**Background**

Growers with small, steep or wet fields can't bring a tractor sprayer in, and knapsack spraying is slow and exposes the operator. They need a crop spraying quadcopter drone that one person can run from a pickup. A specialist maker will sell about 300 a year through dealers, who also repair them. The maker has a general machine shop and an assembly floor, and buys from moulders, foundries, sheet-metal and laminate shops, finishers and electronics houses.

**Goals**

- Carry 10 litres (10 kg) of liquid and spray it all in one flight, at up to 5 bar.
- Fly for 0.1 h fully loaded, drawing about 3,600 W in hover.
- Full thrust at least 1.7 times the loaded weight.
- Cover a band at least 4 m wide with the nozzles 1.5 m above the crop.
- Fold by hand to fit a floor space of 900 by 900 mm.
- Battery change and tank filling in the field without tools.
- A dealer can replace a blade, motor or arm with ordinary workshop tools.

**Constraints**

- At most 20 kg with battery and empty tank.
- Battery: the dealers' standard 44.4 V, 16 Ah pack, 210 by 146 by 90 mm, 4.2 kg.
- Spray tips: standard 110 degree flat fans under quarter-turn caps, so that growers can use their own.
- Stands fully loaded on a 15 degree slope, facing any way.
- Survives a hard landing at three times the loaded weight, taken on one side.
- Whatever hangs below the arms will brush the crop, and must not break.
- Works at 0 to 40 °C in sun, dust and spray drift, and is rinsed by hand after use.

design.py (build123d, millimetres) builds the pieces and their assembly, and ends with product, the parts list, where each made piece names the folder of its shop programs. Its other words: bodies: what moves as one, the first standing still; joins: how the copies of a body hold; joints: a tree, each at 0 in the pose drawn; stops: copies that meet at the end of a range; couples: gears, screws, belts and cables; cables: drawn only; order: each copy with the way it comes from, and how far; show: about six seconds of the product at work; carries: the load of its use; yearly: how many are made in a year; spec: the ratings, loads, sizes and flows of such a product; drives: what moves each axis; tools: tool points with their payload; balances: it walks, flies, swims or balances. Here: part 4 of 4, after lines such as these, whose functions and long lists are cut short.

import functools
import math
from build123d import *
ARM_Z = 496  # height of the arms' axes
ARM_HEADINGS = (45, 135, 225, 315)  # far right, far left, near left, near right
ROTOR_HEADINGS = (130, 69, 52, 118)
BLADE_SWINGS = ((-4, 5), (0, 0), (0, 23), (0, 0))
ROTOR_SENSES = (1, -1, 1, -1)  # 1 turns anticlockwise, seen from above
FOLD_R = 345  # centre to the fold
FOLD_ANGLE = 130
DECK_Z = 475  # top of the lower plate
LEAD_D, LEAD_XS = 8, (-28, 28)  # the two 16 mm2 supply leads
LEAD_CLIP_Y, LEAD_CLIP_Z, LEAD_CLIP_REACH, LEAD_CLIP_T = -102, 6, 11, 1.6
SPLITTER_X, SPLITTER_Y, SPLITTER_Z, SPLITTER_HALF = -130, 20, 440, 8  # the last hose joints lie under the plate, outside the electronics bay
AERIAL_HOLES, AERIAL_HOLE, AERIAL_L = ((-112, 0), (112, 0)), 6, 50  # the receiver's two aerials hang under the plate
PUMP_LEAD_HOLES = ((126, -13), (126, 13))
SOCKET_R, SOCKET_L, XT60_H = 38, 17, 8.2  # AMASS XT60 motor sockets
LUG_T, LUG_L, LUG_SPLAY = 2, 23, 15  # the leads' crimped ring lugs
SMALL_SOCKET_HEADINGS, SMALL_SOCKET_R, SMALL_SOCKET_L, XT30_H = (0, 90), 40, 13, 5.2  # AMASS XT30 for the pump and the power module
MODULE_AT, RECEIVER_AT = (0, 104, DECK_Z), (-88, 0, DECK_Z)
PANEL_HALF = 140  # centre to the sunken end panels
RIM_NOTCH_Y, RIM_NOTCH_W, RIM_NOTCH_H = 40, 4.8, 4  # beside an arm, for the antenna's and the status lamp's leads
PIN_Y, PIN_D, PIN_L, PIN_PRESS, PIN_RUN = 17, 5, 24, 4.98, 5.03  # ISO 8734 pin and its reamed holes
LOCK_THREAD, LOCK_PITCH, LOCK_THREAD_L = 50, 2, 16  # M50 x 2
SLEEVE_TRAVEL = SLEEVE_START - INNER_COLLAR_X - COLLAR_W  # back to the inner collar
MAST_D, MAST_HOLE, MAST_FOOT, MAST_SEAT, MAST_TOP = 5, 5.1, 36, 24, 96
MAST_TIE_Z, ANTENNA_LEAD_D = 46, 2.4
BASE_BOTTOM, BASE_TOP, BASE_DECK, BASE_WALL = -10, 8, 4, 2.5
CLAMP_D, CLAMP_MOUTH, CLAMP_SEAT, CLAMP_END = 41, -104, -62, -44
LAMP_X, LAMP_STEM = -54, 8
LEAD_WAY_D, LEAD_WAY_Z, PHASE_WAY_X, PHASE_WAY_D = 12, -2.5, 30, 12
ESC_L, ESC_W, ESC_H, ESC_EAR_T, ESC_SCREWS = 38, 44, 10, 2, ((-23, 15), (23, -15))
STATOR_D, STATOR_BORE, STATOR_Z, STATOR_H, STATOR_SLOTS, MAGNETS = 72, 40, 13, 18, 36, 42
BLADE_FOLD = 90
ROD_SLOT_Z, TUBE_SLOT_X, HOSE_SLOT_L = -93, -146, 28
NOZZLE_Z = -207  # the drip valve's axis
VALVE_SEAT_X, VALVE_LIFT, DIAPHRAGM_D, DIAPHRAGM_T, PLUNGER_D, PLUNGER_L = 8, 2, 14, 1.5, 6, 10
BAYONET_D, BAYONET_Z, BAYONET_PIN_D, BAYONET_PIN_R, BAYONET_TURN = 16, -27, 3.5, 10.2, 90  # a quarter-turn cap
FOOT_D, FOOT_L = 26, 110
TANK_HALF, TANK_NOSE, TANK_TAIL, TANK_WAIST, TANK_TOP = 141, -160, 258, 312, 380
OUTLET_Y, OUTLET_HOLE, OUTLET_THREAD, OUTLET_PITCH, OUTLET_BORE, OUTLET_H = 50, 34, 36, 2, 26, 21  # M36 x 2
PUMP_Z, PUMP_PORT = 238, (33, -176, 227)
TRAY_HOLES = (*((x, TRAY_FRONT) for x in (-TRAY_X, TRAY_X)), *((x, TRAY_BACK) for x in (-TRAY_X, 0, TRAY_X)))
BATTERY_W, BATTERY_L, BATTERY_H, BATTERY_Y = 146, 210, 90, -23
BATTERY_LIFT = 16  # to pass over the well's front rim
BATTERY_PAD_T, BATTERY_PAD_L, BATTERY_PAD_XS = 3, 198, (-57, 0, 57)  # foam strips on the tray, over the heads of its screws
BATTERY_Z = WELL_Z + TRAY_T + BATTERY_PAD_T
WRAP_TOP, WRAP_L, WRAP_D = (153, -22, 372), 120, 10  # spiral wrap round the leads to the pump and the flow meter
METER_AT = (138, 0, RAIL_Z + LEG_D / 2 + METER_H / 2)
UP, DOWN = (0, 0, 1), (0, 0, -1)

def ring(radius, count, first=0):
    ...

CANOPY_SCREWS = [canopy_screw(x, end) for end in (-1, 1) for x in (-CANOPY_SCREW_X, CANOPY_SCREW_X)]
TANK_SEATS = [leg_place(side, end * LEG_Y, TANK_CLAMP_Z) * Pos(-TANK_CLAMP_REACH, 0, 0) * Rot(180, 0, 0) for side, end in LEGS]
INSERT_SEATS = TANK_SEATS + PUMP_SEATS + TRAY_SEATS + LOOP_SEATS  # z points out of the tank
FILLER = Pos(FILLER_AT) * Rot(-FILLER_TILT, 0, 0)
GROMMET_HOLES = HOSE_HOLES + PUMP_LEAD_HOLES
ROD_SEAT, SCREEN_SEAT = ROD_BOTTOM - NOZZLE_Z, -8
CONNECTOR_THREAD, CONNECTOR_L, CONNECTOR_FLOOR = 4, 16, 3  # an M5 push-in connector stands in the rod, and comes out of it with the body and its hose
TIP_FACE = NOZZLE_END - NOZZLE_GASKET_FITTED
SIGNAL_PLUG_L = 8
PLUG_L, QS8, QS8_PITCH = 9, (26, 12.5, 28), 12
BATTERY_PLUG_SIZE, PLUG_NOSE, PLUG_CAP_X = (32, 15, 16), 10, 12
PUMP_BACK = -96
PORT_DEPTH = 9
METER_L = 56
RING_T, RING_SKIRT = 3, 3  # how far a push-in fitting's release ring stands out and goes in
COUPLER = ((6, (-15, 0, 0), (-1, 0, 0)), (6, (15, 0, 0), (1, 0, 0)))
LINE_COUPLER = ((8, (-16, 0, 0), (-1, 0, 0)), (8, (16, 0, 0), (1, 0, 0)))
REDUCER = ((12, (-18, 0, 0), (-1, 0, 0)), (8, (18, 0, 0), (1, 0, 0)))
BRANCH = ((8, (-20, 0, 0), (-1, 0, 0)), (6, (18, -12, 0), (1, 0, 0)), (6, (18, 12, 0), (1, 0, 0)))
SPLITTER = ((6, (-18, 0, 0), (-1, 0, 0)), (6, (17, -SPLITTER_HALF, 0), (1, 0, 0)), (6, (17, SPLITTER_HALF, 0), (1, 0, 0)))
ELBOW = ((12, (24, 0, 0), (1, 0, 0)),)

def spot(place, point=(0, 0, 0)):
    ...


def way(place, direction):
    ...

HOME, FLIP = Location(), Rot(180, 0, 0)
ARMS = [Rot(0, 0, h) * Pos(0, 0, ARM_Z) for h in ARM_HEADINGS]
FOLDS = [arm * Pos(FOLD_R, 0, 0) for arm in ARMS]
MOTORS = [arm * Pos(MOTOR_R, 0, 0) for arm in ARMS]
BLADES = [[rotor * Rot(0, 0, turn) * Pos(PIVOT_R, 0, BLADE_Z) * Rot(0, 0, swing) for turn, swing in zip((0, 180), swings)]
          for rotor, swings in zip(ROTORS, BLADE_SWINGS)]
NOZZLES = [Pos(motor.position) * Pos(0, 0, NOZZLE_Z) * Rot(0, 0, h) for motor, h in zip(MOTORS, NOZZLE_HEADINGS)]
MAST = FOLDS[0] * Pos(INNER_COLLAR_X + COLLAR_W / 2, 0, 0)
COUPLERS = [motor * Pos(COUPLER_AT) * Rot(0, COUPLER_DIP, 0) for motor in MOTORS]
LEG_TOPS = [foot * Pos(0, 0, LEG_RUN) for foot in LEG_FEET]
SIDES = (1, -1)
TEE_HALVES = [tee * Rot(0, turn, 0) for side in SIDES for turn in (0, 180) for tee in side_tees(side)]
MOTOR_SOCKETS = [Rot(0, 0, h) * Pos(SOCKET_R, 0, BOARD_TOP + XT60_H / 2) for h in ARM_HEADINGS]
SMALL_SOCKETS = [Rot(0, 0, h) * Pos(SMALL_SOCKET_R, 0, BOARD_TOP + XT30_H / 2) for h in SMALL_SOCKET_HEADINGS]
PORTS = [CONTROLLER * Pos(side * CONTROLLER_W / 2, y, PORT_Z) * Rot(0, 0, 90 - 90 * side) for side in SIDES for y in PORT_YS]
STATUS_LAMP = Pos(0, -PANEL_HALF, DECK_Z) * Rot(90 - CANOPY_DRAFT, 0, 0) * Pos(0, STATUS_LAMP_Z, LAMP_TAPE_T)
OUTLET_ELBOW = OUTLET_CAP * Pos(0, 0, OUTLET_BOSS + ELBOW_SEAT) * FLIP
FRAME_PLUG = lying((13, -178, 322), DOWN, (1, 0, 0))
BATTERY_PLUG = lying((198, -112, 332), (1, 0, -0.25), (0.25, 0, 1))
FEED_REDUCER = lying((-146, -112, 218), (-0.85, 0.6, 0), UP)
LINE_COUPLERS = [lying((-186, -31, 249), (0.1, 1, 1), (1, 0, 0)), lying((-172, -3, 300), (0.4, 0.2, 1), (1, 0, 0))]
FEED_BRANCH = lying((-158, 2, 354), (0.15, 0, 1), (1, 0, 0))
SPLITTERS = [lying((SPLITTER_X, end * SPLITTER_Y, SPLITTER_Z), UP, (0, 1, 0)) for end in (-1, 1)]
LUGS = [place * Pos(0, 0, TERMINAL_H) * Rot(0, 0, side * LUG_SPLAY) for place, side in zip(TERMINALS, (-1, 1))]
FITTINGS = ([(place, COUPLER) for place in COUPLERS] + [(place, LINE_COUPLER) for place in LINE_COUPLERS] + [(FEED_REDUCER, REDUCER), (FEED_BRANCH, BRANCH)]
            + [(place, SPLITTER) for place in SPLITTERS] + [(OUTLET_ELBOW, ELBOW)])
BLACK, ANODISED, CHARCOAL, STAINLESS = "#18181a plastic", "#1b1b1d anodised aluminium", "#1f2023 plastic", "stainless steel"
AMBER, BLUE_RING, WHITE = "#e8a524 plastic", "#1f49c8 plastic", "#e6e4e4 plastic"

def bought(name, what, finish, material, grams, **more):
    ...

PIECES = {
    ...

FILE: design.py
    **bought("Line coupler", "push-in coupler 8 mm", BLACK, "acetal", 6),
    **bought("Reducer", "push-in reducer 12 to 8 mm", BLACK, "acetal", 9),
    **bought("Hose branch", "push-in Y fitting 8 to 6 mm", BLACK, "acetal", 9),
    **bought("Hose splitter", "push-in Y fitting 6 mm", BLACK, "acetal", 6),
    **bought("Release ring 6", "release ring of a 6 mm push-in fitting", BLUE_RING, "acetal", 0.3),
    **bought("Release ring 8", "release ring of an 8 mm push-in fitting", BLUE_RING, "acetal", 0.4),
    **bought("Release ring 12", "release ring of a 12 mm push-in fitting", BLUE_RING, "acetal", 0.6),
}

FOUR = range(4)


def each(name, k=0, per=1):
    """The copies of a piece in the k-th lot of so many."""
    return [f"{name}-{k * per + j + 1}" for j in range(per)]


def one(name, k=0):
    return f"{name}-{k + 1}"


def blade_name(k, j):
    return one("Blade CCW" if ROTOR_SENSES[k] > 0 else "Blade CW", k // 2 * 2 + j)


def inner_collar(k):
    return one("Hinge collar", 3 + k) if k else "Mast collar-1"


FITTING_COPIES = [*each("Hose coupler", 0, 4), *each("Line coupler", 0, 2), "Reducer-1", "Hose branch-1", *each("Hose splitter", 0, 2), "Outlet elbow-1"]
RING_COPIES = []  # each release ring with its fitting
for (_, ports), fitting in zip(FITTINGS, FITTING_COPIES):
    for size, _, _ in ports:
        RING_COPIES.append((one(f"Release ring {size}", sum(row[0].startswith(f"Release ring {size}-") for row in RING_COPIES)), fitting))


def with_rings(fitting):
    return [fitting] + [name for name, owner in RING_COPIES if owner == fitting]


# How many of each piece an arm and a rotor carry
ON_ARM = {"Outer hinge": 1, "Hinge collar": 1, "Collar screw": 1, "Cross screw": 2, "Arm tube": 1, "Hose grommet": 1,
          "Motor base": 1, "Base clamp screw": 4, "Locating screw": 1, "Lead grommet": 1, "Phase grommet": 1, "Stator hub": 1, "Stator hub screw": 4, "Stator": 1,
          "Bearing outer ring": 2, "Speed controller": 1, "Controller screw": 2, "Controller cover": 1, "Cover screw": 4, "Cover insert": 2, "Position lamp": 1,
          "Nozzle stalk": 1, "Stalk sleeve": 2, "Stalk screw": 2, "Nozzle rod": 1, "Rod pin": 1, "Nozzle body": 1, "Nozzle clamp screw": 1,
          "Nozzle key screw": 1, "Hose connector": 1, "Nozzle gasket": 1, "Tip screen": 1, "Spray tip": 1, "Nozzle cap": 1}
ON_ROTOR = {"Bell": 1, "Magnet ring": 1, "Motor shaft": 1, "Bearing inner ring": 2, "Bearing spacer": 1, "Bell spacer": 1, "Shaft retainer": 1,
            "Retainer screw": 1, "Propeller hub": 1, "Hub plate": 1, "Propeller screw": 4, "Blade bush": 2, "Blade washer": 4,
            "Wave washer": 2, "Pivot washer": 2, "Pivot bolt": 2}
BODIES = {"frame": ["Lower plate-1"], "pump rotor": ["Pump rotor-1"]}
JOINTS = [{"name": "pump", "type": "hinge", "on": "frame", "moves": "pump rotor", "at": [0, PUMP_BACK, PUMP_Z], "axis": [0, 1, 0]}]
DRIVES = [{"joint": "pump", "by": ["Pump-1", "Pump rotor-1"], "rated": 0.16, "peak": 0.4, "speed": 21000}]
JOINS, STOPS, COUPLES, STOWED = [], [], [], {}
UNLOCKED = SLEEVE_TRAVEL / LOCK_PITCH * 360

for k in FOUR:
    n, fold, motor, nozzle = k + 1, FOLDS[k], MOTORS[k], NOZZLES[k]
    BODIES[f"sleeve {n}"] = each("Lock sleeve", k)
    BODIES[f"arm {n}"] = [copy for name, per in ON_ARM.items() for copy in each(name, k, per)] + with_rings(one("Hose coupler", k))
    BODIES[f"rotor {n}"] = [copy for name, per in ON_ROTOR.items() for copy in each(name, k, per)]
    BODIES[f"diaphragm {n}"] = each("Valve diaphragm", k)
    # To fold an arm, the propeller is turned across it and both blades are laid back along it.
    STOWED[k] = {f"rotor {n}": (ARM_HEADINGS[k] + 90 - ROTOR_HEADINGS[k]) % 360,
                 f"blade {n}a": 86 - BLADE_SWINGS[k][0], f"blade {n}b": -86 - BLADE_SWINGS[k][1]}
    JOINTS += [
        {"name": f"lock {n}", "type": "turn-slide", "on": "frame", "moves": f"sleeve {n}", "at": spot(fold),
         "axis": way(fold, (-1, 0, 0)), "range": [0, SLEEVE_TRAVEL],
         "holds_by": [one("Lock ring", k), one("Lock sleeve", k)]},
        {"name": f"fold {n}", "type": "hinge", "on": "frame", "moves": f"arm {n}", "at": spot(fold, (0, PIN_Y, 0)),
         "axis": UP, "range": [0, FOLD_ANGLE], "after": {f"lock {n}.turn": UNLOCKED, **STOWED[k]},
         "holds_by": [one("Lock sleeve", k), one("Outer hinge", k)]},
        {"name": f"rotor {n}", "type": "hinge", "on": f"arm {n}", "moves": f"rotor {n}", "at": spot(motor), "axis": UP},
        {"name": f"valve {n}", "type": "slide", "on": f"arm {n}", "moves": f"diaphragm {n}", "at": spot(nozzle, (VALVE_SEAT_X, 0, 0)),
         "axis": way(nozzle, (1, 0, 0)), "range": [0, VALVE_LIFT], "holds_by": "load"},
    ]
    # The speed is the motor's without load. The propeller asks 2.6 N m at 2850 rpm in loaded hover, and 5 N m at 3900 rpm at full thrust.
    DRIVES.append({"joint": f"rotor {n}", "by": [one("Stator", k), one("Magnet ring", k)], "rated": 3.4, "peak": 5.5, "speed": 26400})
    COUPLES.append({"follows": f"lock {n}.slide", "drive": f"lock {n}.turn", "ratio": LOCK_PITCH / 360,
                    "between": [one("Lock sleeve", k), one("Outer hinge", k)]})
    STOPS += [{"joint": f"lock {n}.slide", "at": at, "between": [one("Lock sleeve", k), other]}
              for at, other in ((0, one("Inner hinge", k)), (SLEEVE_TRAVEL, inner_collar(k)))]
    STOPS += [{"joint": f"fold {n}", "at": at, "between": [one("Outer hinge", k), one("Inner hinge", k)]} for at in (0, FOLD_ANGLE)]
    STOPS += [{"joint": f"valve {n}", "at": at, "between": [one("Valve diaphragm", k), one("Nozzle body", k)]} for at in (0, VALVE_LIFT)]
    for j, letter in enumerate("ab"):
        name, ends = f"blade {n}{letter}", [side * BLADE_FOLD - BLADE_SWINGS[k][j] for side in (-1, 1)]
        BODIES[name] = [blade_name(k, j)]
        JOINTS.append({"name": name, "type": "hinge", "on": f"rotor {n}", "moves": name, "at": spot(BLADES[k][j]), "axis": UP,
                       "range": ends, "holds_by": [one("Blade washer", 4 * k + 2 * j), blade_name(k, j)]})
        STOPS += [{"joint": name, "at": at, "between": [blade_name(k, j), one("Propeller hub", k)]} for at in ends]
    JOINS += [[one(a, k), one(b, k), how] for a, b, how in (
        ("Inner hinge", "Inner arm", "clamp"), ("Hinge pin", "Inner hinge", "press"), ("Arm tube", "Outer hinge", "clamp"),
        ("Hinge collar", "Outer hinge", "clamp"), ("Motor base", "Arm tube", "clamp"),
        ("Stator", "Stator hub", "glue"), ("Magnet ring", "Bell", "glue"), ("Motor shaft", "Bell", "press"),
        ("Position lamp", "Motor base", "glue"), ("Rod pin", "Nozzle rod", "press"), ("Nozzle cap", "Nozzle body", "clamp"),
        ("Nozzle rod", "Nozzle stalk", "press"), ("Nozzle body", "Nozzle rod", "clamp"), ("Motor plug", "Motor socket", "press"),
        ("Lead grommet", "Motor base", "press"), ("Phase grommet", "Motor base", "press"), ("Tank clamp", "Leg", "clamp"))]
    JOINS += [[one("Motor socket", k), "Distribution board-1", "solder"], [inner_collar(k), one("Inner hinge", k), "clamp"],
              [one("Foot sleeve", k), one("Skid", k // 2), "press"]]
    for name, seat in (("Bearing outer ring", "Stator hub"), ("Bearing inner ring", "Motor shaft"), ("Cover insert", "Controller cover")):
        JOINS += [[copy, one(seat, k), "press"] for copy in each(name, k, 2)]

for s in range(2):
    JOINS += [[one("Tee half", 10 * s + 5 * half + t), one("Leg", 2 * s + t % 2), "clamp"] for half in (0, 1) for t in range(4)]
    JOINS += [[one("Small socket", s), "Distribution board-1", "solder"], [one("Small plug", s), one("Small socket", s), "press"]]
    JOINS.append([one("Notch edging", s), "Lower plate-1", "glue"])
    JOINS.append([one("Supply terminal", s), "Distribution board-1", "press"])
JOINS += [[copy, "Battery tray-1", "glue"] for copy in each("Battery pad", 0, len(BATTERY_PAD_XS))]
JOINS += [[copy, "Tank-1", "press"] for copy in each("Tank insert", 0, len(INSERT_SEATS))]
JOINS += [[copy, "Flight controller-1", "press"] for copy in each("Signal plug", 0, len(PORTS))]
JOINS += [[name, fitting, "press"] for name, fitting in RING_COPIES]
JOINS += [
    ["Mast-1", "Mast collar-1", "glue"], ["Antenna seat-1", "Mast-1", "glue"], ["Antenna-1", "Antenna seat-1", "glue"],
    ["Lamp tape-1", "Canopy-1", "glue"], ["Status lamp-1", "Lamp tape-1", "glue"],
    ["Damping pad-1", "Distribution board-1", "glue"], ["Flight controller-1", "Damping pad-1", "glue"],
    ["Power module-1", "Lower plate-1", "glue"], ["Receiver-1", "Lower plate-1", "glue"],
    ["Filler neck-1", "Tank-1", "weld"], ["Outlet neck-1", "Tank-1", "weld"],  # spin welds
    ["Filler gasket-1", "Filler cap-1", "press"], ["Outlet gasket-1", "Outlet cap-1", "press"],
    ["Vent-1", "Filler cap-1", "snap"], ["Plug cap-1", "Battery plug-1", "press"],
    ["Strap loop-2", "Strap-1", "tie"],  # its sewn eye
    ["Mast tie-1", "Mast-1", "tie"],
    ["Buckle-1", "Strap-1", "tie"],  # its cam grips the strap
    *[[copy, other, "tie"] for copy in each("Cable tie", 0, 2) for other in ("Flow meter-1", "Brace-1")],
]


# ---------------------------------------------------------------- order of assembly
def put(copies, direction=None, travel=40, place=HOME, **more):
    step = {"put": [copies] if isinstance(copies, str) else list(copies), **more}
    return {**step, "from": way(place, direction), "travel": travel} if direction else step


def group(name, *steps):
    return {"group": name, "steps": list(steps)}


OUT, IN, LEFT, RIGHT = (1, 0, 0), (-1, 0, 0), (0, 1, 0), (0, -1, 0)  # along and across an arm


def fitting_steps(fitting, direction, travel):
    """A push-in fitting gets its release rings, and is then hung in its hose."""
    place, ports = FITTINGS[FITTING_COPIES.index(fitting)]
    return [group(fitting, put(fitting), *[put(name, out, 8, place) for name, (_, _, out) in zip(with_rings(fitting)[1:], ports)]),
            put("@" + fitting, direction, travel)]


def tank_steps():
    return [
        group("pump", put(["Pump-1", "Pump rotor-1"]), put("Pump plate-1", UP, 10), put(each("Pump screw", 0, 4), UP, 12)),
        group("filler cap", put("Filler cap-1"), put("Filler gasket-1", DOWN, 25, FILLER), put("Vent-1", UP, 10, FILLER)),
        group("outlet cap", put("Outlet cap-1"), put("Outlet gasket-1", UP, 20)),
        group("tank", put("Tank-1"), *[put(one("Tank insert", k), UP, 12, seat) for k, seat in enumerate(INSERT_SEATS)],
              put("Filler neck-1", UP, 10, FILLER), put("Strainer-1", UP, 60, FILLER), put("@filler cap", UP, 30, FILLER),
              put("Outlet neck-1", DOWN, 10), put("@outlet cap", DOWN, 25), *fitting_steps("Outlet elbow-1", DOWN, 20),
              put("Battery tray-1", UP, 80), put(each("Tray screw", 0, len(TRAY_HOLES)), UP, 40), put(each("Battery pad", 0, len(BATTERY_PAD_XS)), UP, 80),
              put(each("Strap loop", 0, 2), UP, 15), put(each("Loop screw", 0, 4), UP, 20),
              put("@pump", DOWN, 70), put(each("Pump plate washer", 0, 4), DOWN, 15), put(each("Pump plate screw", 0, 4), DOWN, 15)),
        put("@tank"),
    ]


def side_steps(s):
    """One side of the landing gear is laid up in its tee halves, and then closed."""
    first, second = range(10 * s, 10 * s + 4), range(10 * s + 5, 10 * s + 9)
    legs, normal = (2 * s, 2 * s + 1), TEE_HALVES[10 * s]
    steps = [put(one("Skid", s)), put([one("Tee half", t) for t in first[:2]], UP, 20, normal), put([one("Leg", k) for k in legs], DOWN, 20, normal)]
    steps += [put(one("Tee half", t), UP, 20, TEE_HALVES[t]) for t in first[2:4]] + [put(one("Rail", s), DOWN, 20, normal)]
    steps += [put(one("Tee half", t), UP, 20, TEE_HALVES[t]) for t in second]
    steps += [put(one(name, t), UP, 20, TEE_HALVES[t]) for name in ("Tee nut", "Tee screw") for t in [*first, *second]]
    for k, end in zip(legs, (-1, 1)):
        top = LEG_TOPS[k]
        steps += [put(one("Foot sleeve", k), (0, end, 0), FOOT_L + 5), put(one("Tank clamp", k), UP, 170, top), put(one("Tank clamp screw", k), OUT, 16, top),
                  put(one("Leg socket", k), UP, 30, top), put(one("Leg bolt", k), RIGHT, 34, top), put(one("Leg nut", k), LEFT, 10, top)]
    return [group(f"side {s + 1}", *steps), put(f"@side {s + 1}", (SIDES[s], 0, 0), 80)]


def brace_steps():
    """The brace is closed in between the halves of the two tees on the rails."""
    upper, lower = (4, 14), (9, 19)
    return [put([one("Tee half", t) for t in upper], UP, 15), put("Brace-1", DOWN, 25), put([one("Tee half", t) for t in lower], DOWN, 15),
            *[put(one(name, t), UP, 20, TEE_HALVES[t]) for name in ("Tee nut", "Tee screw") for t in upper + lower]]


def centre_steps():
    steps = [put("Lower plate-1"), put(each("Grommet", 0, len(GROMMET_HOLES)), UP, 10), put(each("Notch edging", 0, 2), RIGHT, 40), put(each("Aerial", 0, 2), DOWN, 10),
             put(each("Canopy bracket", 0, 4), UP, 15), put(each("Bracket screw", 0, 4), DOWN, 14),
             put(each("Board spacer", 0, 4), UP, 12), put(each("Spacer screw", 0, 4), DOWN, 10),
             group("board", put("Distribution board-1"), put(each("Motor socket", 0, 4) + each("Small socket", 0, 2) + each("Supply terminal", 0, 2), UP, 12)),
             put("@board", UP, 20), put(each("Board screw", 0, 4), UP, 14),
             put("Damping pad-1", UP, 15), put("Flight controller-1", UP, 20), put(["Power module-1", "Receiver-1"], UP, 20),
             put(each("Ring lug", 0, 2), UP, 20), put(each("Terminal screw", 0, 2), UP, 14),
             put(each("Lead clip", 0, 2), UP, 15), put(each("Clip screw", 0, 2), DOWN, 14), put(each("Clip nut", 0, 2), UP, 10),
             put(each("Inner arm", 0, 4), UP, 50), put(each("Arm clamp", 0, 4), UP, 55), put(each("Arm clamp screw", 0, 16), DOWN, 14)]
    return [group("centre", *steps), put("@centre", UP, 30), put(each("Socket screw", 0, 12), UP, 14)]


def arm_steps(k):
    n, fold, motor, nozzle = k + 1, FOLDS[k], MOTORS[k], NOZZLES[k]
    outer_rings, inner_rings = each("Bearing outer ring", k, 2), each("Bearing inner ring", k, 2)
    return [
        group(f"bell {n}", put(one("Bell", k)), put(one("Magnet ring", k), DOWN, 30), put(one("Motor shaft", k), UP, 40), put(one("Bell spacer", k), DOWN, 32)),
        group(f"hub {n}", put(one("Stator hub", k)), put([outer_rings[0], inner_rings[0]], DOWN, 12), put(one("Bearing spacer", k), UP, 22),
              put([outer_rings[1], inner_rings[1]], UP, 10), put(one("Stator", k), UP, 30)),
        group(f"cover {n}", put(one("Controller cover", k)), put(each("Cover insert", k, 2), DOWN, 8)),
        group(f"motor {n}", put(one("Motor base", k)), put(one("Lead grommet", k), IN, 70, motor), put(one("Phase grommet", k), UP, 20),
              put(f"@hub {n}", UP, 20), put(each("Stator hub screw", k, 4), DOWN, 20), put(f"@bell {n}", UP, 40), put(one("Shaft retainer", k), DOWN, 25),
              put(one("Retainer screw", k), DOWN, 32), put(one("Speed controller", k), DOWN, 18), put(each("Controller screw", k, 2), DOWN, 20),
              put(one("Position lamp", k), DOWN, 10), put(f"@cover {n}", DOWN, 8), put(each("Cover screw", k, 4), DOWN, 12)),
        group(f"fold {n}", put(one("Inner hinge", k)), put(one("Lock ring", k), IN, 65, fold),
              put(one("Outer hinge", k), OUT, 20, fold), put(one("Hinge pin", k), UP, 36),
              put(one("Lock sleeve", k), IN, 110, fold), put(inner_collar(k), IN, 14, fold),
              put(one("Hinge collar", k), OUT, 14, fold), put(one("Arm tube", k), OUT, 45, fold),
              *[put(copy, (0, side, 0), 8, fold) for copy, side in zip(each("Cross screw", k, 2), SIDES)], put(one("Collar screw", k), LEFT, 16, fold),
              put(one("Hose grommet", k), DOWN, 10)),
        put(f"@fold {n}", OUT, 55, fold), *[put(copy, (0, 0, side), 8) for copy, side in zip(each("Hinge screw", k, 2), SIDES)],
        put(one("Collar screw", 4 + k), LEFT, 16, fold),
        put(f"@motor {n}", OUT, 50, fold), put(one("Locating screw", k), DOWN, 8), put(each("Base clamp screw", k, 4), UP, 16),
        group(f"tip {n}", put(one("Nozzle cap", k)), put(one("Spray tip", k), UP, 28), put(one("Nozzle gasket", k), UP, 16)),
        # The hose is pushed into its connector on the bench, and drawn through the rod before the rod goes on
        group(f"nozzle {n}", put([one("Nozzle body", k), one("Valve diaphragm", k)]), put(one("Tip screen", k), DOWN, 18),
              put(f"@tip {n}", DOWN, 16, turn={"at": spot(nozzle), "axis": UP, "angle": BAYONET_TURN}),
              put(one("Hose connector", k), UP, 24), put(one("Nozzle rod", k), UP, 20),
              put(one("Nozzle key screw", k), IN, 8, nozzle), put(one("Nozzle clamp screw", k), LEFT, 12, nozzle),
              put(one("Nozzle stalk", k), UP, 30), put(one("Rod pin", k), OUT, 24, motor), put(each("Stalk sleeve", k, 2), DOWN, 16)),
        put(f"@nozzle {n}", DOWN, 10), put(each("Stalk screw", k, 2), DOWN, 16), *fitting_steps(one("Hose coupler", k), DOWN, 20),
    ]


def propeller_steps(k):
    washers = each("Blade washer", k, 4)
    return [put(one("Propeller hub", k), UP, 20), put(each("Blade bush", k, 2), UP, 12), put(washers[::2], UP, 16),
            put([blade_name(k, j) for j in (0, 1)], UP, 30), put(each("Wave washer", k, 2), UP, 8), put(washers[1::2], UP, 6),
            put(one("Hub plate", k), UP, 6), put(each("Propeller screw", k, 4), UP, 34),
            put(each("Pivot washer", k, 2), UP, 4), put(each("Pivot bolt", k, 2), UP, 30)]


ORDER = [
    *tank_steps(), *side_steps(0), *side_steps(1), *[put(one("Tank screw", k), UP, 22, seat) for k, seat in enumerate(TANK_SEATS)], *brace_steps(),
    put("Flow meter-1", RIGHT, 60), put(each("Cable tie", 0, 2), in_place="tied"), *centre_steps(), *[step for k in FOUR for step in arm_steps(k)],
    *[put(one("Motor plug", k), OUT, 9, MOTOR_SOCKETS[k]) for k in FOUR], *[put(one("Small plug", s), OUT, 7, SMALL_SOCKETS[s]) for s in range(2)],
    *[put(one("Signal plug", k), OUT, 6, port) for k, port in enumerate(PORTS)],
    *[step for name in each("Hose splitter", 0, 2) + each("Line coupler", 0, 2) + ["Reducer-1", "Hose branch-1"] for step in fitting_steps(name, IN, 60)],
    put("Upper plate-1", UP, 10), put(each("Upper plate screw", 0, 16), UP, 14),
    put("Mast-1", UP, 16), put("Antenna seat-1", UP, 12), put("Antenna-1", UP, 10), put("Mast tie-1", in_place="tied"),
    put("Canopy-1", UP, 90), *[put(one("Canopy screw", k), seat.z_dir, 12) for k, seat in enumerate(CANOPY_SCREWS)],
    put("Lamp tape-1", UP, 10, STATUS_LAMP), put("Status lamp-1", UP, 10, STATUS_LAMP),
    {"put": ["Battery-1"], "path": [[0, 0, BATTERY_LIFT], [0, -270, 0]]}, put("Strap-1", in_place="threaded"), put("Buckle-1", along="Strap-1"),
    put("Battery plug-1", OUT, 20), put("Plug cap-1", OUT, 20, BATTERY_PLUG), put("Frame plug-1", RIGHT, 20),
    *[step for k in FOUR for step in propeller_steps(k)],
]


# ---------------------------------------------------------------- cables and hoses
def run(d, finish, *stations):
    """Each station: body, the place it is measured from, point, direction."""
    return {"d": d, "finish": finish, "through": [[body, spot(place, point), way(place, direction)] for body, place, point, direction in stations]}


def on(place, *points, body="frame"):
    return [(body, place, point, direction) for point, direction in points]


def back(direction):
    return tuple(-v for v in direction)


def enter(place, port, body="frame"):
    _, mouth, out = port
    return on(place, (Vector(mouth) + Vector(out) * (RING_T + 2), back(out)), (Vector(mouth) - Vector(out) * 10, back(out)), body=body)


def leave(place, port, body="frame"):
    _, mouth, out = port
    return on(place, (Vector(mouth) - Vector(out) * 10, out), (Vector(mouth) + Vector(out) * (RING_T + 2), out), body=body)


def from_port(k):
    return on(PORTS[k], ((SIGNAL_PLUG_L, 0, 0), OUT))


SLACK_START, SLACK_R, SLACK_PITCH = FOLD_R + 30, 10, 66


def through_arm(k, y, z):
    """From the root of the inner arm through the fold, and on in two loose turns that give the fold its slack."""
    coil = [((SLACK_START + quarter * SLACK_PITCH / 4, u, v), (SLACK_PITCH / math.tau, -v, u))
            for quarter, (u, v) in enumerate(2 * ring(SLACK_R, 4, math.degrees(math.atan2(z, y)))) if quarter]
    return (on(ARMS[k], ((125, y, z), OUT), ((250, y, z), OUT), ((FOLD_R - 10, y, z), OUT))
            + on(ARMS[k], ((FOLD_R + 12, y, z), OUT), *coil, body=f"arm {k + 1}"))


def in_wrap(x, y):
    return on(Pos(WRAP_TOP), ((x, y, 0), DOWN), ((x, y, -WRAP_L), DOWN))


def to_controller(k, y, z):
    return on(MOTORS[k], ((-130, y, z + 7), OUT), ((-48, y, z), OUT), ((-ESC_L / 2, y, z), OUT), body=f"arm {k + 1}")


RED, DARK, HOSE = "#d8322a plastic", "black rubber", "clear"
ESC_PORTS = (4, 9, 5, 0)  # the flight controller's port for each arm
# Rail 44.4 V, 82 A in loaded hover and 232 A at the motors' peak torque: battery with its own short-circuit cut-off, sleeved 16 mm2 leads,
#   QS8-S plugs (the isolator, 110 A and 300 A peak; drawn unplugged), two 16 mm2 leads, ring lugs, 240 A terminals, varnished distribution board.
#   Each motor, 20 A in hover and 58 A at peak: XT60 socket, two 12 AWG leads through the arm, 80 A speed controller, three 12 AWG phase leads to the stator.
#   Each position lamp: a twin lead from its speed controller.
#   Pump: 5 A fuse on the board, XT30 socket, twin lead, its own driver, 1.5 A. Power module: 2 A fuse, XT30 socket, twin lead, 0.4 A.
# Rail 5 V, 3 A: power module to the flight controller, which feeds the receiver, the antenna, the status lamp and the flow meter by their own leads,
#   and commands the four speed controllers and the pump by pulse leads. There is no stop button: disarming by radio stops the motors.
#   Receiver: a coaxial lead to each of its two aerials.
# Liquid: outlet elbow, 12 mm hose, flow meter, pump, reducer, 8 mm hose, Y fitting, two splitters under the plate, four 6 mm hoses, drip valves, tips.
#   The four hoses pass the electronics bay and the arms without a joint. The tips pass 2 L/min at 5 bar; the pump's bypass valve returns the rest to its inlet.
HOSE_Z = 511  # over the flight controller
CABLES = []
for k in FOUR:
    arm, motor, body = ARMS[k], MOTORS[k], f"arm {k + 1}"
    plug = MOTOR_SOCKETS[k] * Pos(SOCKET_L + PLUG_L, 0, 0)
    for finish, side, y, z in ((RED, 1, 5.6, 1), (DARK, -1, 2.4, 5)):
        CABLES.append(run(4.2, finish, *on(plug, ((0, side * 3.6, 0), OUT)), *through_arm(k, y, z), *to_controller(k, side * 2.3, LEAD_WAY_Z - 1)))
    CABLES.append(run(2.4, "white plastic", *from_port(ESC_PORTS[k]), *on(arm, ((72, 0, 3), OUT)),
                      *through_arm(k, -2.6, 6), *to_controller(k, 0, LEAD_WAY_Z + 3)))
    for x, y in ring(2.5, 3):
        CABLES.append(run(4.2, DARK, *on(motor, ((ESC_L / 2, 2 * y, -3.5), OUT), ((PHASE_WAY_X + x, y, BASE_DECK + 1), UP),
                                         ((PHASE_WAY_X + x, y, STATOR_Z - 3), UP), body=body)))
    CABLES.append(run(1.4, DARK, *on(motor, ((LAMP_X, 0, 5 - CLAMP_D / 2), UP), ((-49, 0, -6.5), OUT), ((-36, 0, -6.5), OUT),
                                     ((-ESC_L / 2, 0, -5), OUT), body=body)))
    end, left = (1 if k < 2 else -1), k in (1, 2)
    port = SPLITTER[2 if (end > 0) == left else 1]
    x, y = SPLITTER_X, end * SPLITTER_Y + port[1][1]
    across = (((x + 24, end * 22, HOSE_Z - 4), (1, -end * 0.3, 0.15)), ((-62, end * 20, HOSE_Z), (1, end * 0.3, 0))) if left else (
        ((x + 24, end * 10, HOSE_Z - 4), (1, 0, 0.2)), ((-10, end * 8, HOSE_Z), OUT))
    CABLES.append(run(6, HOSE, *leave(SPLITTERS[end > 0], port), *on(HOME, ((x, y, DECK_Z + 6), UP), *across),
                      *on(arm, ((80, -3.4, 10), (1, 0, -0.2))), *through_arm(k, -3.4, -3.4),
                      *on(motor, ((TUBE_SLOT_X - 30, 0, -3), (1, 0, -0.1)), ((TUBE_SLOT_X, 0, -16.5), (1, 0, -0.85)),
                          ((-105, 0, -46), (1, 0, -0.55)), body=body), *enter(COUPLERS[k], COUPLER[0], body)))
    CABLES.append(run(6, HOSE, *leave(COUPLERS[k], COUPLER[1], body),
                      *on(motor, ((-6.5, 0, ROD_SLOT_Z), (0.7, 0, -1)), ((0, 0, ROD_SLOT_Z - 24), DOWN),
                          ((0, 0, NOZZLE_Z + ROD_SEAT + CONNECTOR_FLOOR), DOWN), body=body)))

for side, finish, lug, x in zip((-1, 1), (RED, DARK), LUGS, LEAD_XS):
    CABLES.append(run(LEAD_D, finish, *on(lug, ((0, 9 - LUG_L, LEAD_D / 2 + 0.5), RIGHT), ((0, -LUG_L, LEAD_D / 2 + 0.5), RIGHT)),
                      *on(HOME, ((x, LEAD_CLIP_Y + 2, DECK_Z + LEAD_CLIP_Z), RIGHT), ((x, LEAD_CLIP_Y - 4, DECK_Z + LEAD_CLIP_Z), RIGHT),
                          ((x, 1 - PANEL_HALF, DECK_Z - 6), (0, -1, -0.75)), ((6 + side * 17, -163, 420), (-side * 0.2, -0.15, -1))),
                      *on(FRAME_PLUG, ((0, side * QS8_PITCH / 2, 0), OUT))))
for splitter, port in zip(SPLITTERS, BRANCH[1:]):
    CABLES.append(run(6, HOSE, *leave(FEED_BRANCH, port), *enter(splitter, SPLITTER[0])))
for (x, y), start, over in zip(AERIAL_HOLES, (-4, 4), ((), (((-66, 0, 517), OUT), ((92, 0, 517), OUT)))):
    CABLES.append(run(1.8, DARK, *on(Pos(RECEIVER_AT), ((start, 0, 12), UP)), *on(HOME, *over, ((x, y, DECK_Z + 3), DOWN))))

(pump_x, pump_y, pump_z), (near_x, near_y), (far_x, far_y) = PUMP_PORT, *PUMP_LEAD_HOLES
METER, RIM_LEAD_Z = Pos(METER_AT), DECK_Z + RIM_NOTCH_H / 2 - ARM_Z
CABLES += [
    # Battery lead
    run(17, DARK, *on(HOME, ((BATTERY_W / 2 + 6, BATTERY_Y + 16 - BATTERY_L / 2, BATTERY_Z + 64), OUT), ((140, -112, 398), (1, 0, -0.8))),
        *on(BATTERY_PLUG, ((4.5, BATTERY_PLUG_SIZE[0] / 2, 0), (0.4, -1, 0)))),
    # Hoses from the tank to the Y fitting
    run(12, HOSE, *leave(OUTLET_ELBOW, ELBOW[0]), *on(HOME, ((100, 88, 200), (1, 0.2, 0.4))),
        *on(METER, ((0, METER_L / 2 + 16, 0), RIGHT), ((0, METER_L / 2 - PORT_DEPTH + 1, 0), RIGHT))),
    run(12, HOSE, *on(METER, ((0, PORT_DEPTH - 1 - METER_L / 2, 0), RIGHT), ((0, -METER_L / 2 - 4, 0), RIGHT)),
        *on(HOME, ((112, -135, 222), (-0.6, -1, 0.05)), ((pump_x + 4, pump_y, pump_z), IN), ((pump_x - PORT_DEPTH + 1, pump_y, pump_z), IN))),
    run(12, HOSE, *on(HOME, ((PORT_DEPTH - 1 - pump_x, pump_y, pump_z), IN), ((-pump_x - 4, pump_y, pump_z), IN)), *enter(FEED_REDUCER, REDUCER[0])),
    run(8, HOSE, *leave(FEED_REDUCER, REDUCER[1]), *enter(LINE_COUPLERS[0], LINE_COUPLER[0])),
    run(8, HOSE, *leave(LINE_COUPLERS[0], LINE_COUPLER[1]), *enter(LINE_COUPLERS[1], LINE_COUPLER[0])),
    run(8, HOSE, *leave(LINE_COUPLERS[1], LINE_COUPLER[1]), *enter(FEED_BRANCH, BRANCH[0])),
    # Pump supply, pump command, flow meter
    run(4, DARK, *on(SMALL_SOCKETS[0], ((SMALL_SOCKET_L + PLUG_L, 0, 0), OUT)),
        *on(HOME, ((108, -10, 497), OUT), ((near_x, near_y, DECK_Z + 4), DOWN), ((near_x, near_y, DECK_Z - 8), DOWN)), *in_wrap(0, -1.8),
        *on(HOME, ((126, -62, 232), (-0.7, -1, 0.1)), ((90, -114, 243), (-1, -0.7, 0.15)), ((21, -142, PUMP_Z + 19), IN))),
    run(2.4, DARK, *from_port(1),
        *on(HOME, ((112, 8, 496), OUT), ((far_x, far_y - 1.4, DECK_Z + 4), DOWN), ((far_x, far_y - 1.4, DECK_Z - 8), DOWN)), *in_wrap(1.4, 1.6),
        *on(HOME, ((130, -62, 229), (-0.7, -1, 0.1)), ((94, -112, 239), (-1, -0.7, 0.15)), ((22, -136, PUMP_Z + 14), IN))),
    run(2.4, DARK, *from_port(2),
        *on(HOME, ((112, 14, 496), OUT), ((far_x, far_y + 1.4, DECK_Z + 4), DOWN), ((far_x, far_y + 1.4, DECK_Z - 8), DOWN)), *in_wrap(-1.4, 1.6),
        *on(METER, ((10, -14, 12), DOWN))),
    run(WRAP_D, DARK, *in_wrap(0, 0)),  # their spiral wrap, drawn smooth
    # Antenna, status lamp, receiver
    run(ANTENNA_LEAD_D, DARK, *from_port(3),
        *on(HOME, ((70, 22, 492), (1, 0.1, -0.3))),
        *on(ARMS[0], ((104, -RIM_NOTCH_Y - 1, RIM_LEAD_Z), OUT), ((140, -RIM_NOTCH_Y, RIM_LEAD_Z), OUT), ((162, -RIM_NOTCH_Y, RIM_LEAD_Z), OUT), ((215, -29, -12), (1, 0.3, 0.5)),
            ((246, -18, 16), (0.6, 0.7, 1))),
        *on(MAST, ((-(MAST_D + ANTENNA_LEAD_D) / 2, 0, MAST_TIE_Z), UP), ((-22, -24, 84), (-0.4, -0.6, 1)), ((-17, -21, MAST_TOP + 6), (1, 1.2, 0)))),
    # The lamp's lead has a loose loop under the canopy, so that the canopy can be lifted off and laid aside
    run(2.4, DARK, *from_port(6), *on(HOME, ((-42, -24, 508), (0.2, -1, 0.3)), ((0, -62, 516), (1, -0.6, 0)), ((30, -96, 512), RIGHT), ((0, -126, 506), IN),
                                      ((-28, -102, 502), LEFT), ((-8, -80, 512), OUT), ((8, -96, 510), RIGHT), ((-14, -112, 498), IN), ((-46, -106, 484), (-1, -0.5, -0.6))),
        *on(ARMS[2], ((140, RIM_NOTCH_Y, RIM_LEAD_Z), OUT), ((161, RIM_NOTCH_Y, RIM_LEAD_Z), OUT)),
        *on(HOME, ((-80, -157, 481), (1, 0, 0.25))), *on(STATUS_LAMP, ((-16.5, 0, 4.5), OUT))),
    run(2.4, DARK, *from_port(7), *on(Pos(RECEIVER_AT), ((15, 0, 7), IN))),
    # Power module: 5 V out, 44.4 V in
    run(2.4, DARK, *from_port(8), *on(HOME, ((-42, 24, 498), LEFT), ((-16, 66, 496), (0.3, 1, -0.3))), *on(Pos(MODULE_AT), ((-12, -17, 8), LEFT))),
    run(4, DARK, *on(SMALL_SOCKETS[1], ((SMALL_SOCKET_L + PLUG_L, 0, 0), OUT)), *on(Pos(MODULE_AT), ((0, -17, 9), LEFT))),
]

SPRAYING = {**{f"rotor {k + 1}": 1440 * ROTOR_SENSES[k] for k in FOUR}, "pump": 1440}
product = {
    "name": "Crop spraying quadcopter, 10 litres",
    "yearly": 300,
    "pieces": PIECES,
    "bodies": BODIES,
    "joins": JOINS,
    "joints": JOINTS,
    "stops": STOPS,
    "couples": COUPLES,
    "drives": DRIVES,
    "tools": [{"on": "Tank-1", "at": [0, OUTLET_Y, TANK_WAIST], "payload_kg": 10}],
    "balances": True,
    "cables": CABLES,
    "order": ORDER,
    "show": [
        {"move": {**{name: turn / 4 for name, turn in SPRAYING.items()}, **{f"valve {k + 1}": VALVE_LIFT for k in FOUR}}, "seconds": 1},
        {"move": SPRAYING, "seconds": 2.5, "steady": True},
        {"move": {**{f"rotor {k + 1}": SPRAYING[f"rotor {k + 1}"] + STOWED[k][f"rotor {k + 1}"] for k in FOUR}, **{f"valve {k + 1}": 0 for k in FOUR}},
         "seconds": 0.7},
        {"move": {**{name: angle for k in FOUR for name, angle in STOWED[k].items() if name.startswith("blade")},
                  **{f"lock {k + 1}.turn": UNLOCKED for k in FOUR}}, "seconds": 1},
        {"move": {f"fold {k + 1}": FOLD_ANGLE for k in FOUR}, "seconds": 1.5},
    ],
    "carries": [{"on": ["Tank-1"], "newtons": 100}],
    "spec": {
        "grams": 15000,
        "volts": 44.4, "watts": 3600, "run_hours": 0.1,
        "loads": [{"on": one("Motor base", k), "newtons": 127, "way": UP, "at": spot(MOTORS[k], (0, 0, BASE_TOP))} for k in FOUR],  # full thrust
        "flows": [{"of": "water", "bar": 5, "in": spot(NOZZLES[k], (0, 0, ROD_SEAT + 1)), "out": spot(NOZZLES[k], (0, 0, TIP_FACE - 4)),
                   "open": {f"valve {k + 1}": VALVE_LIFT}, "shut": {f"valve {k + 1}": 0}, "bore": 1} for k in FOUR],
    },
}
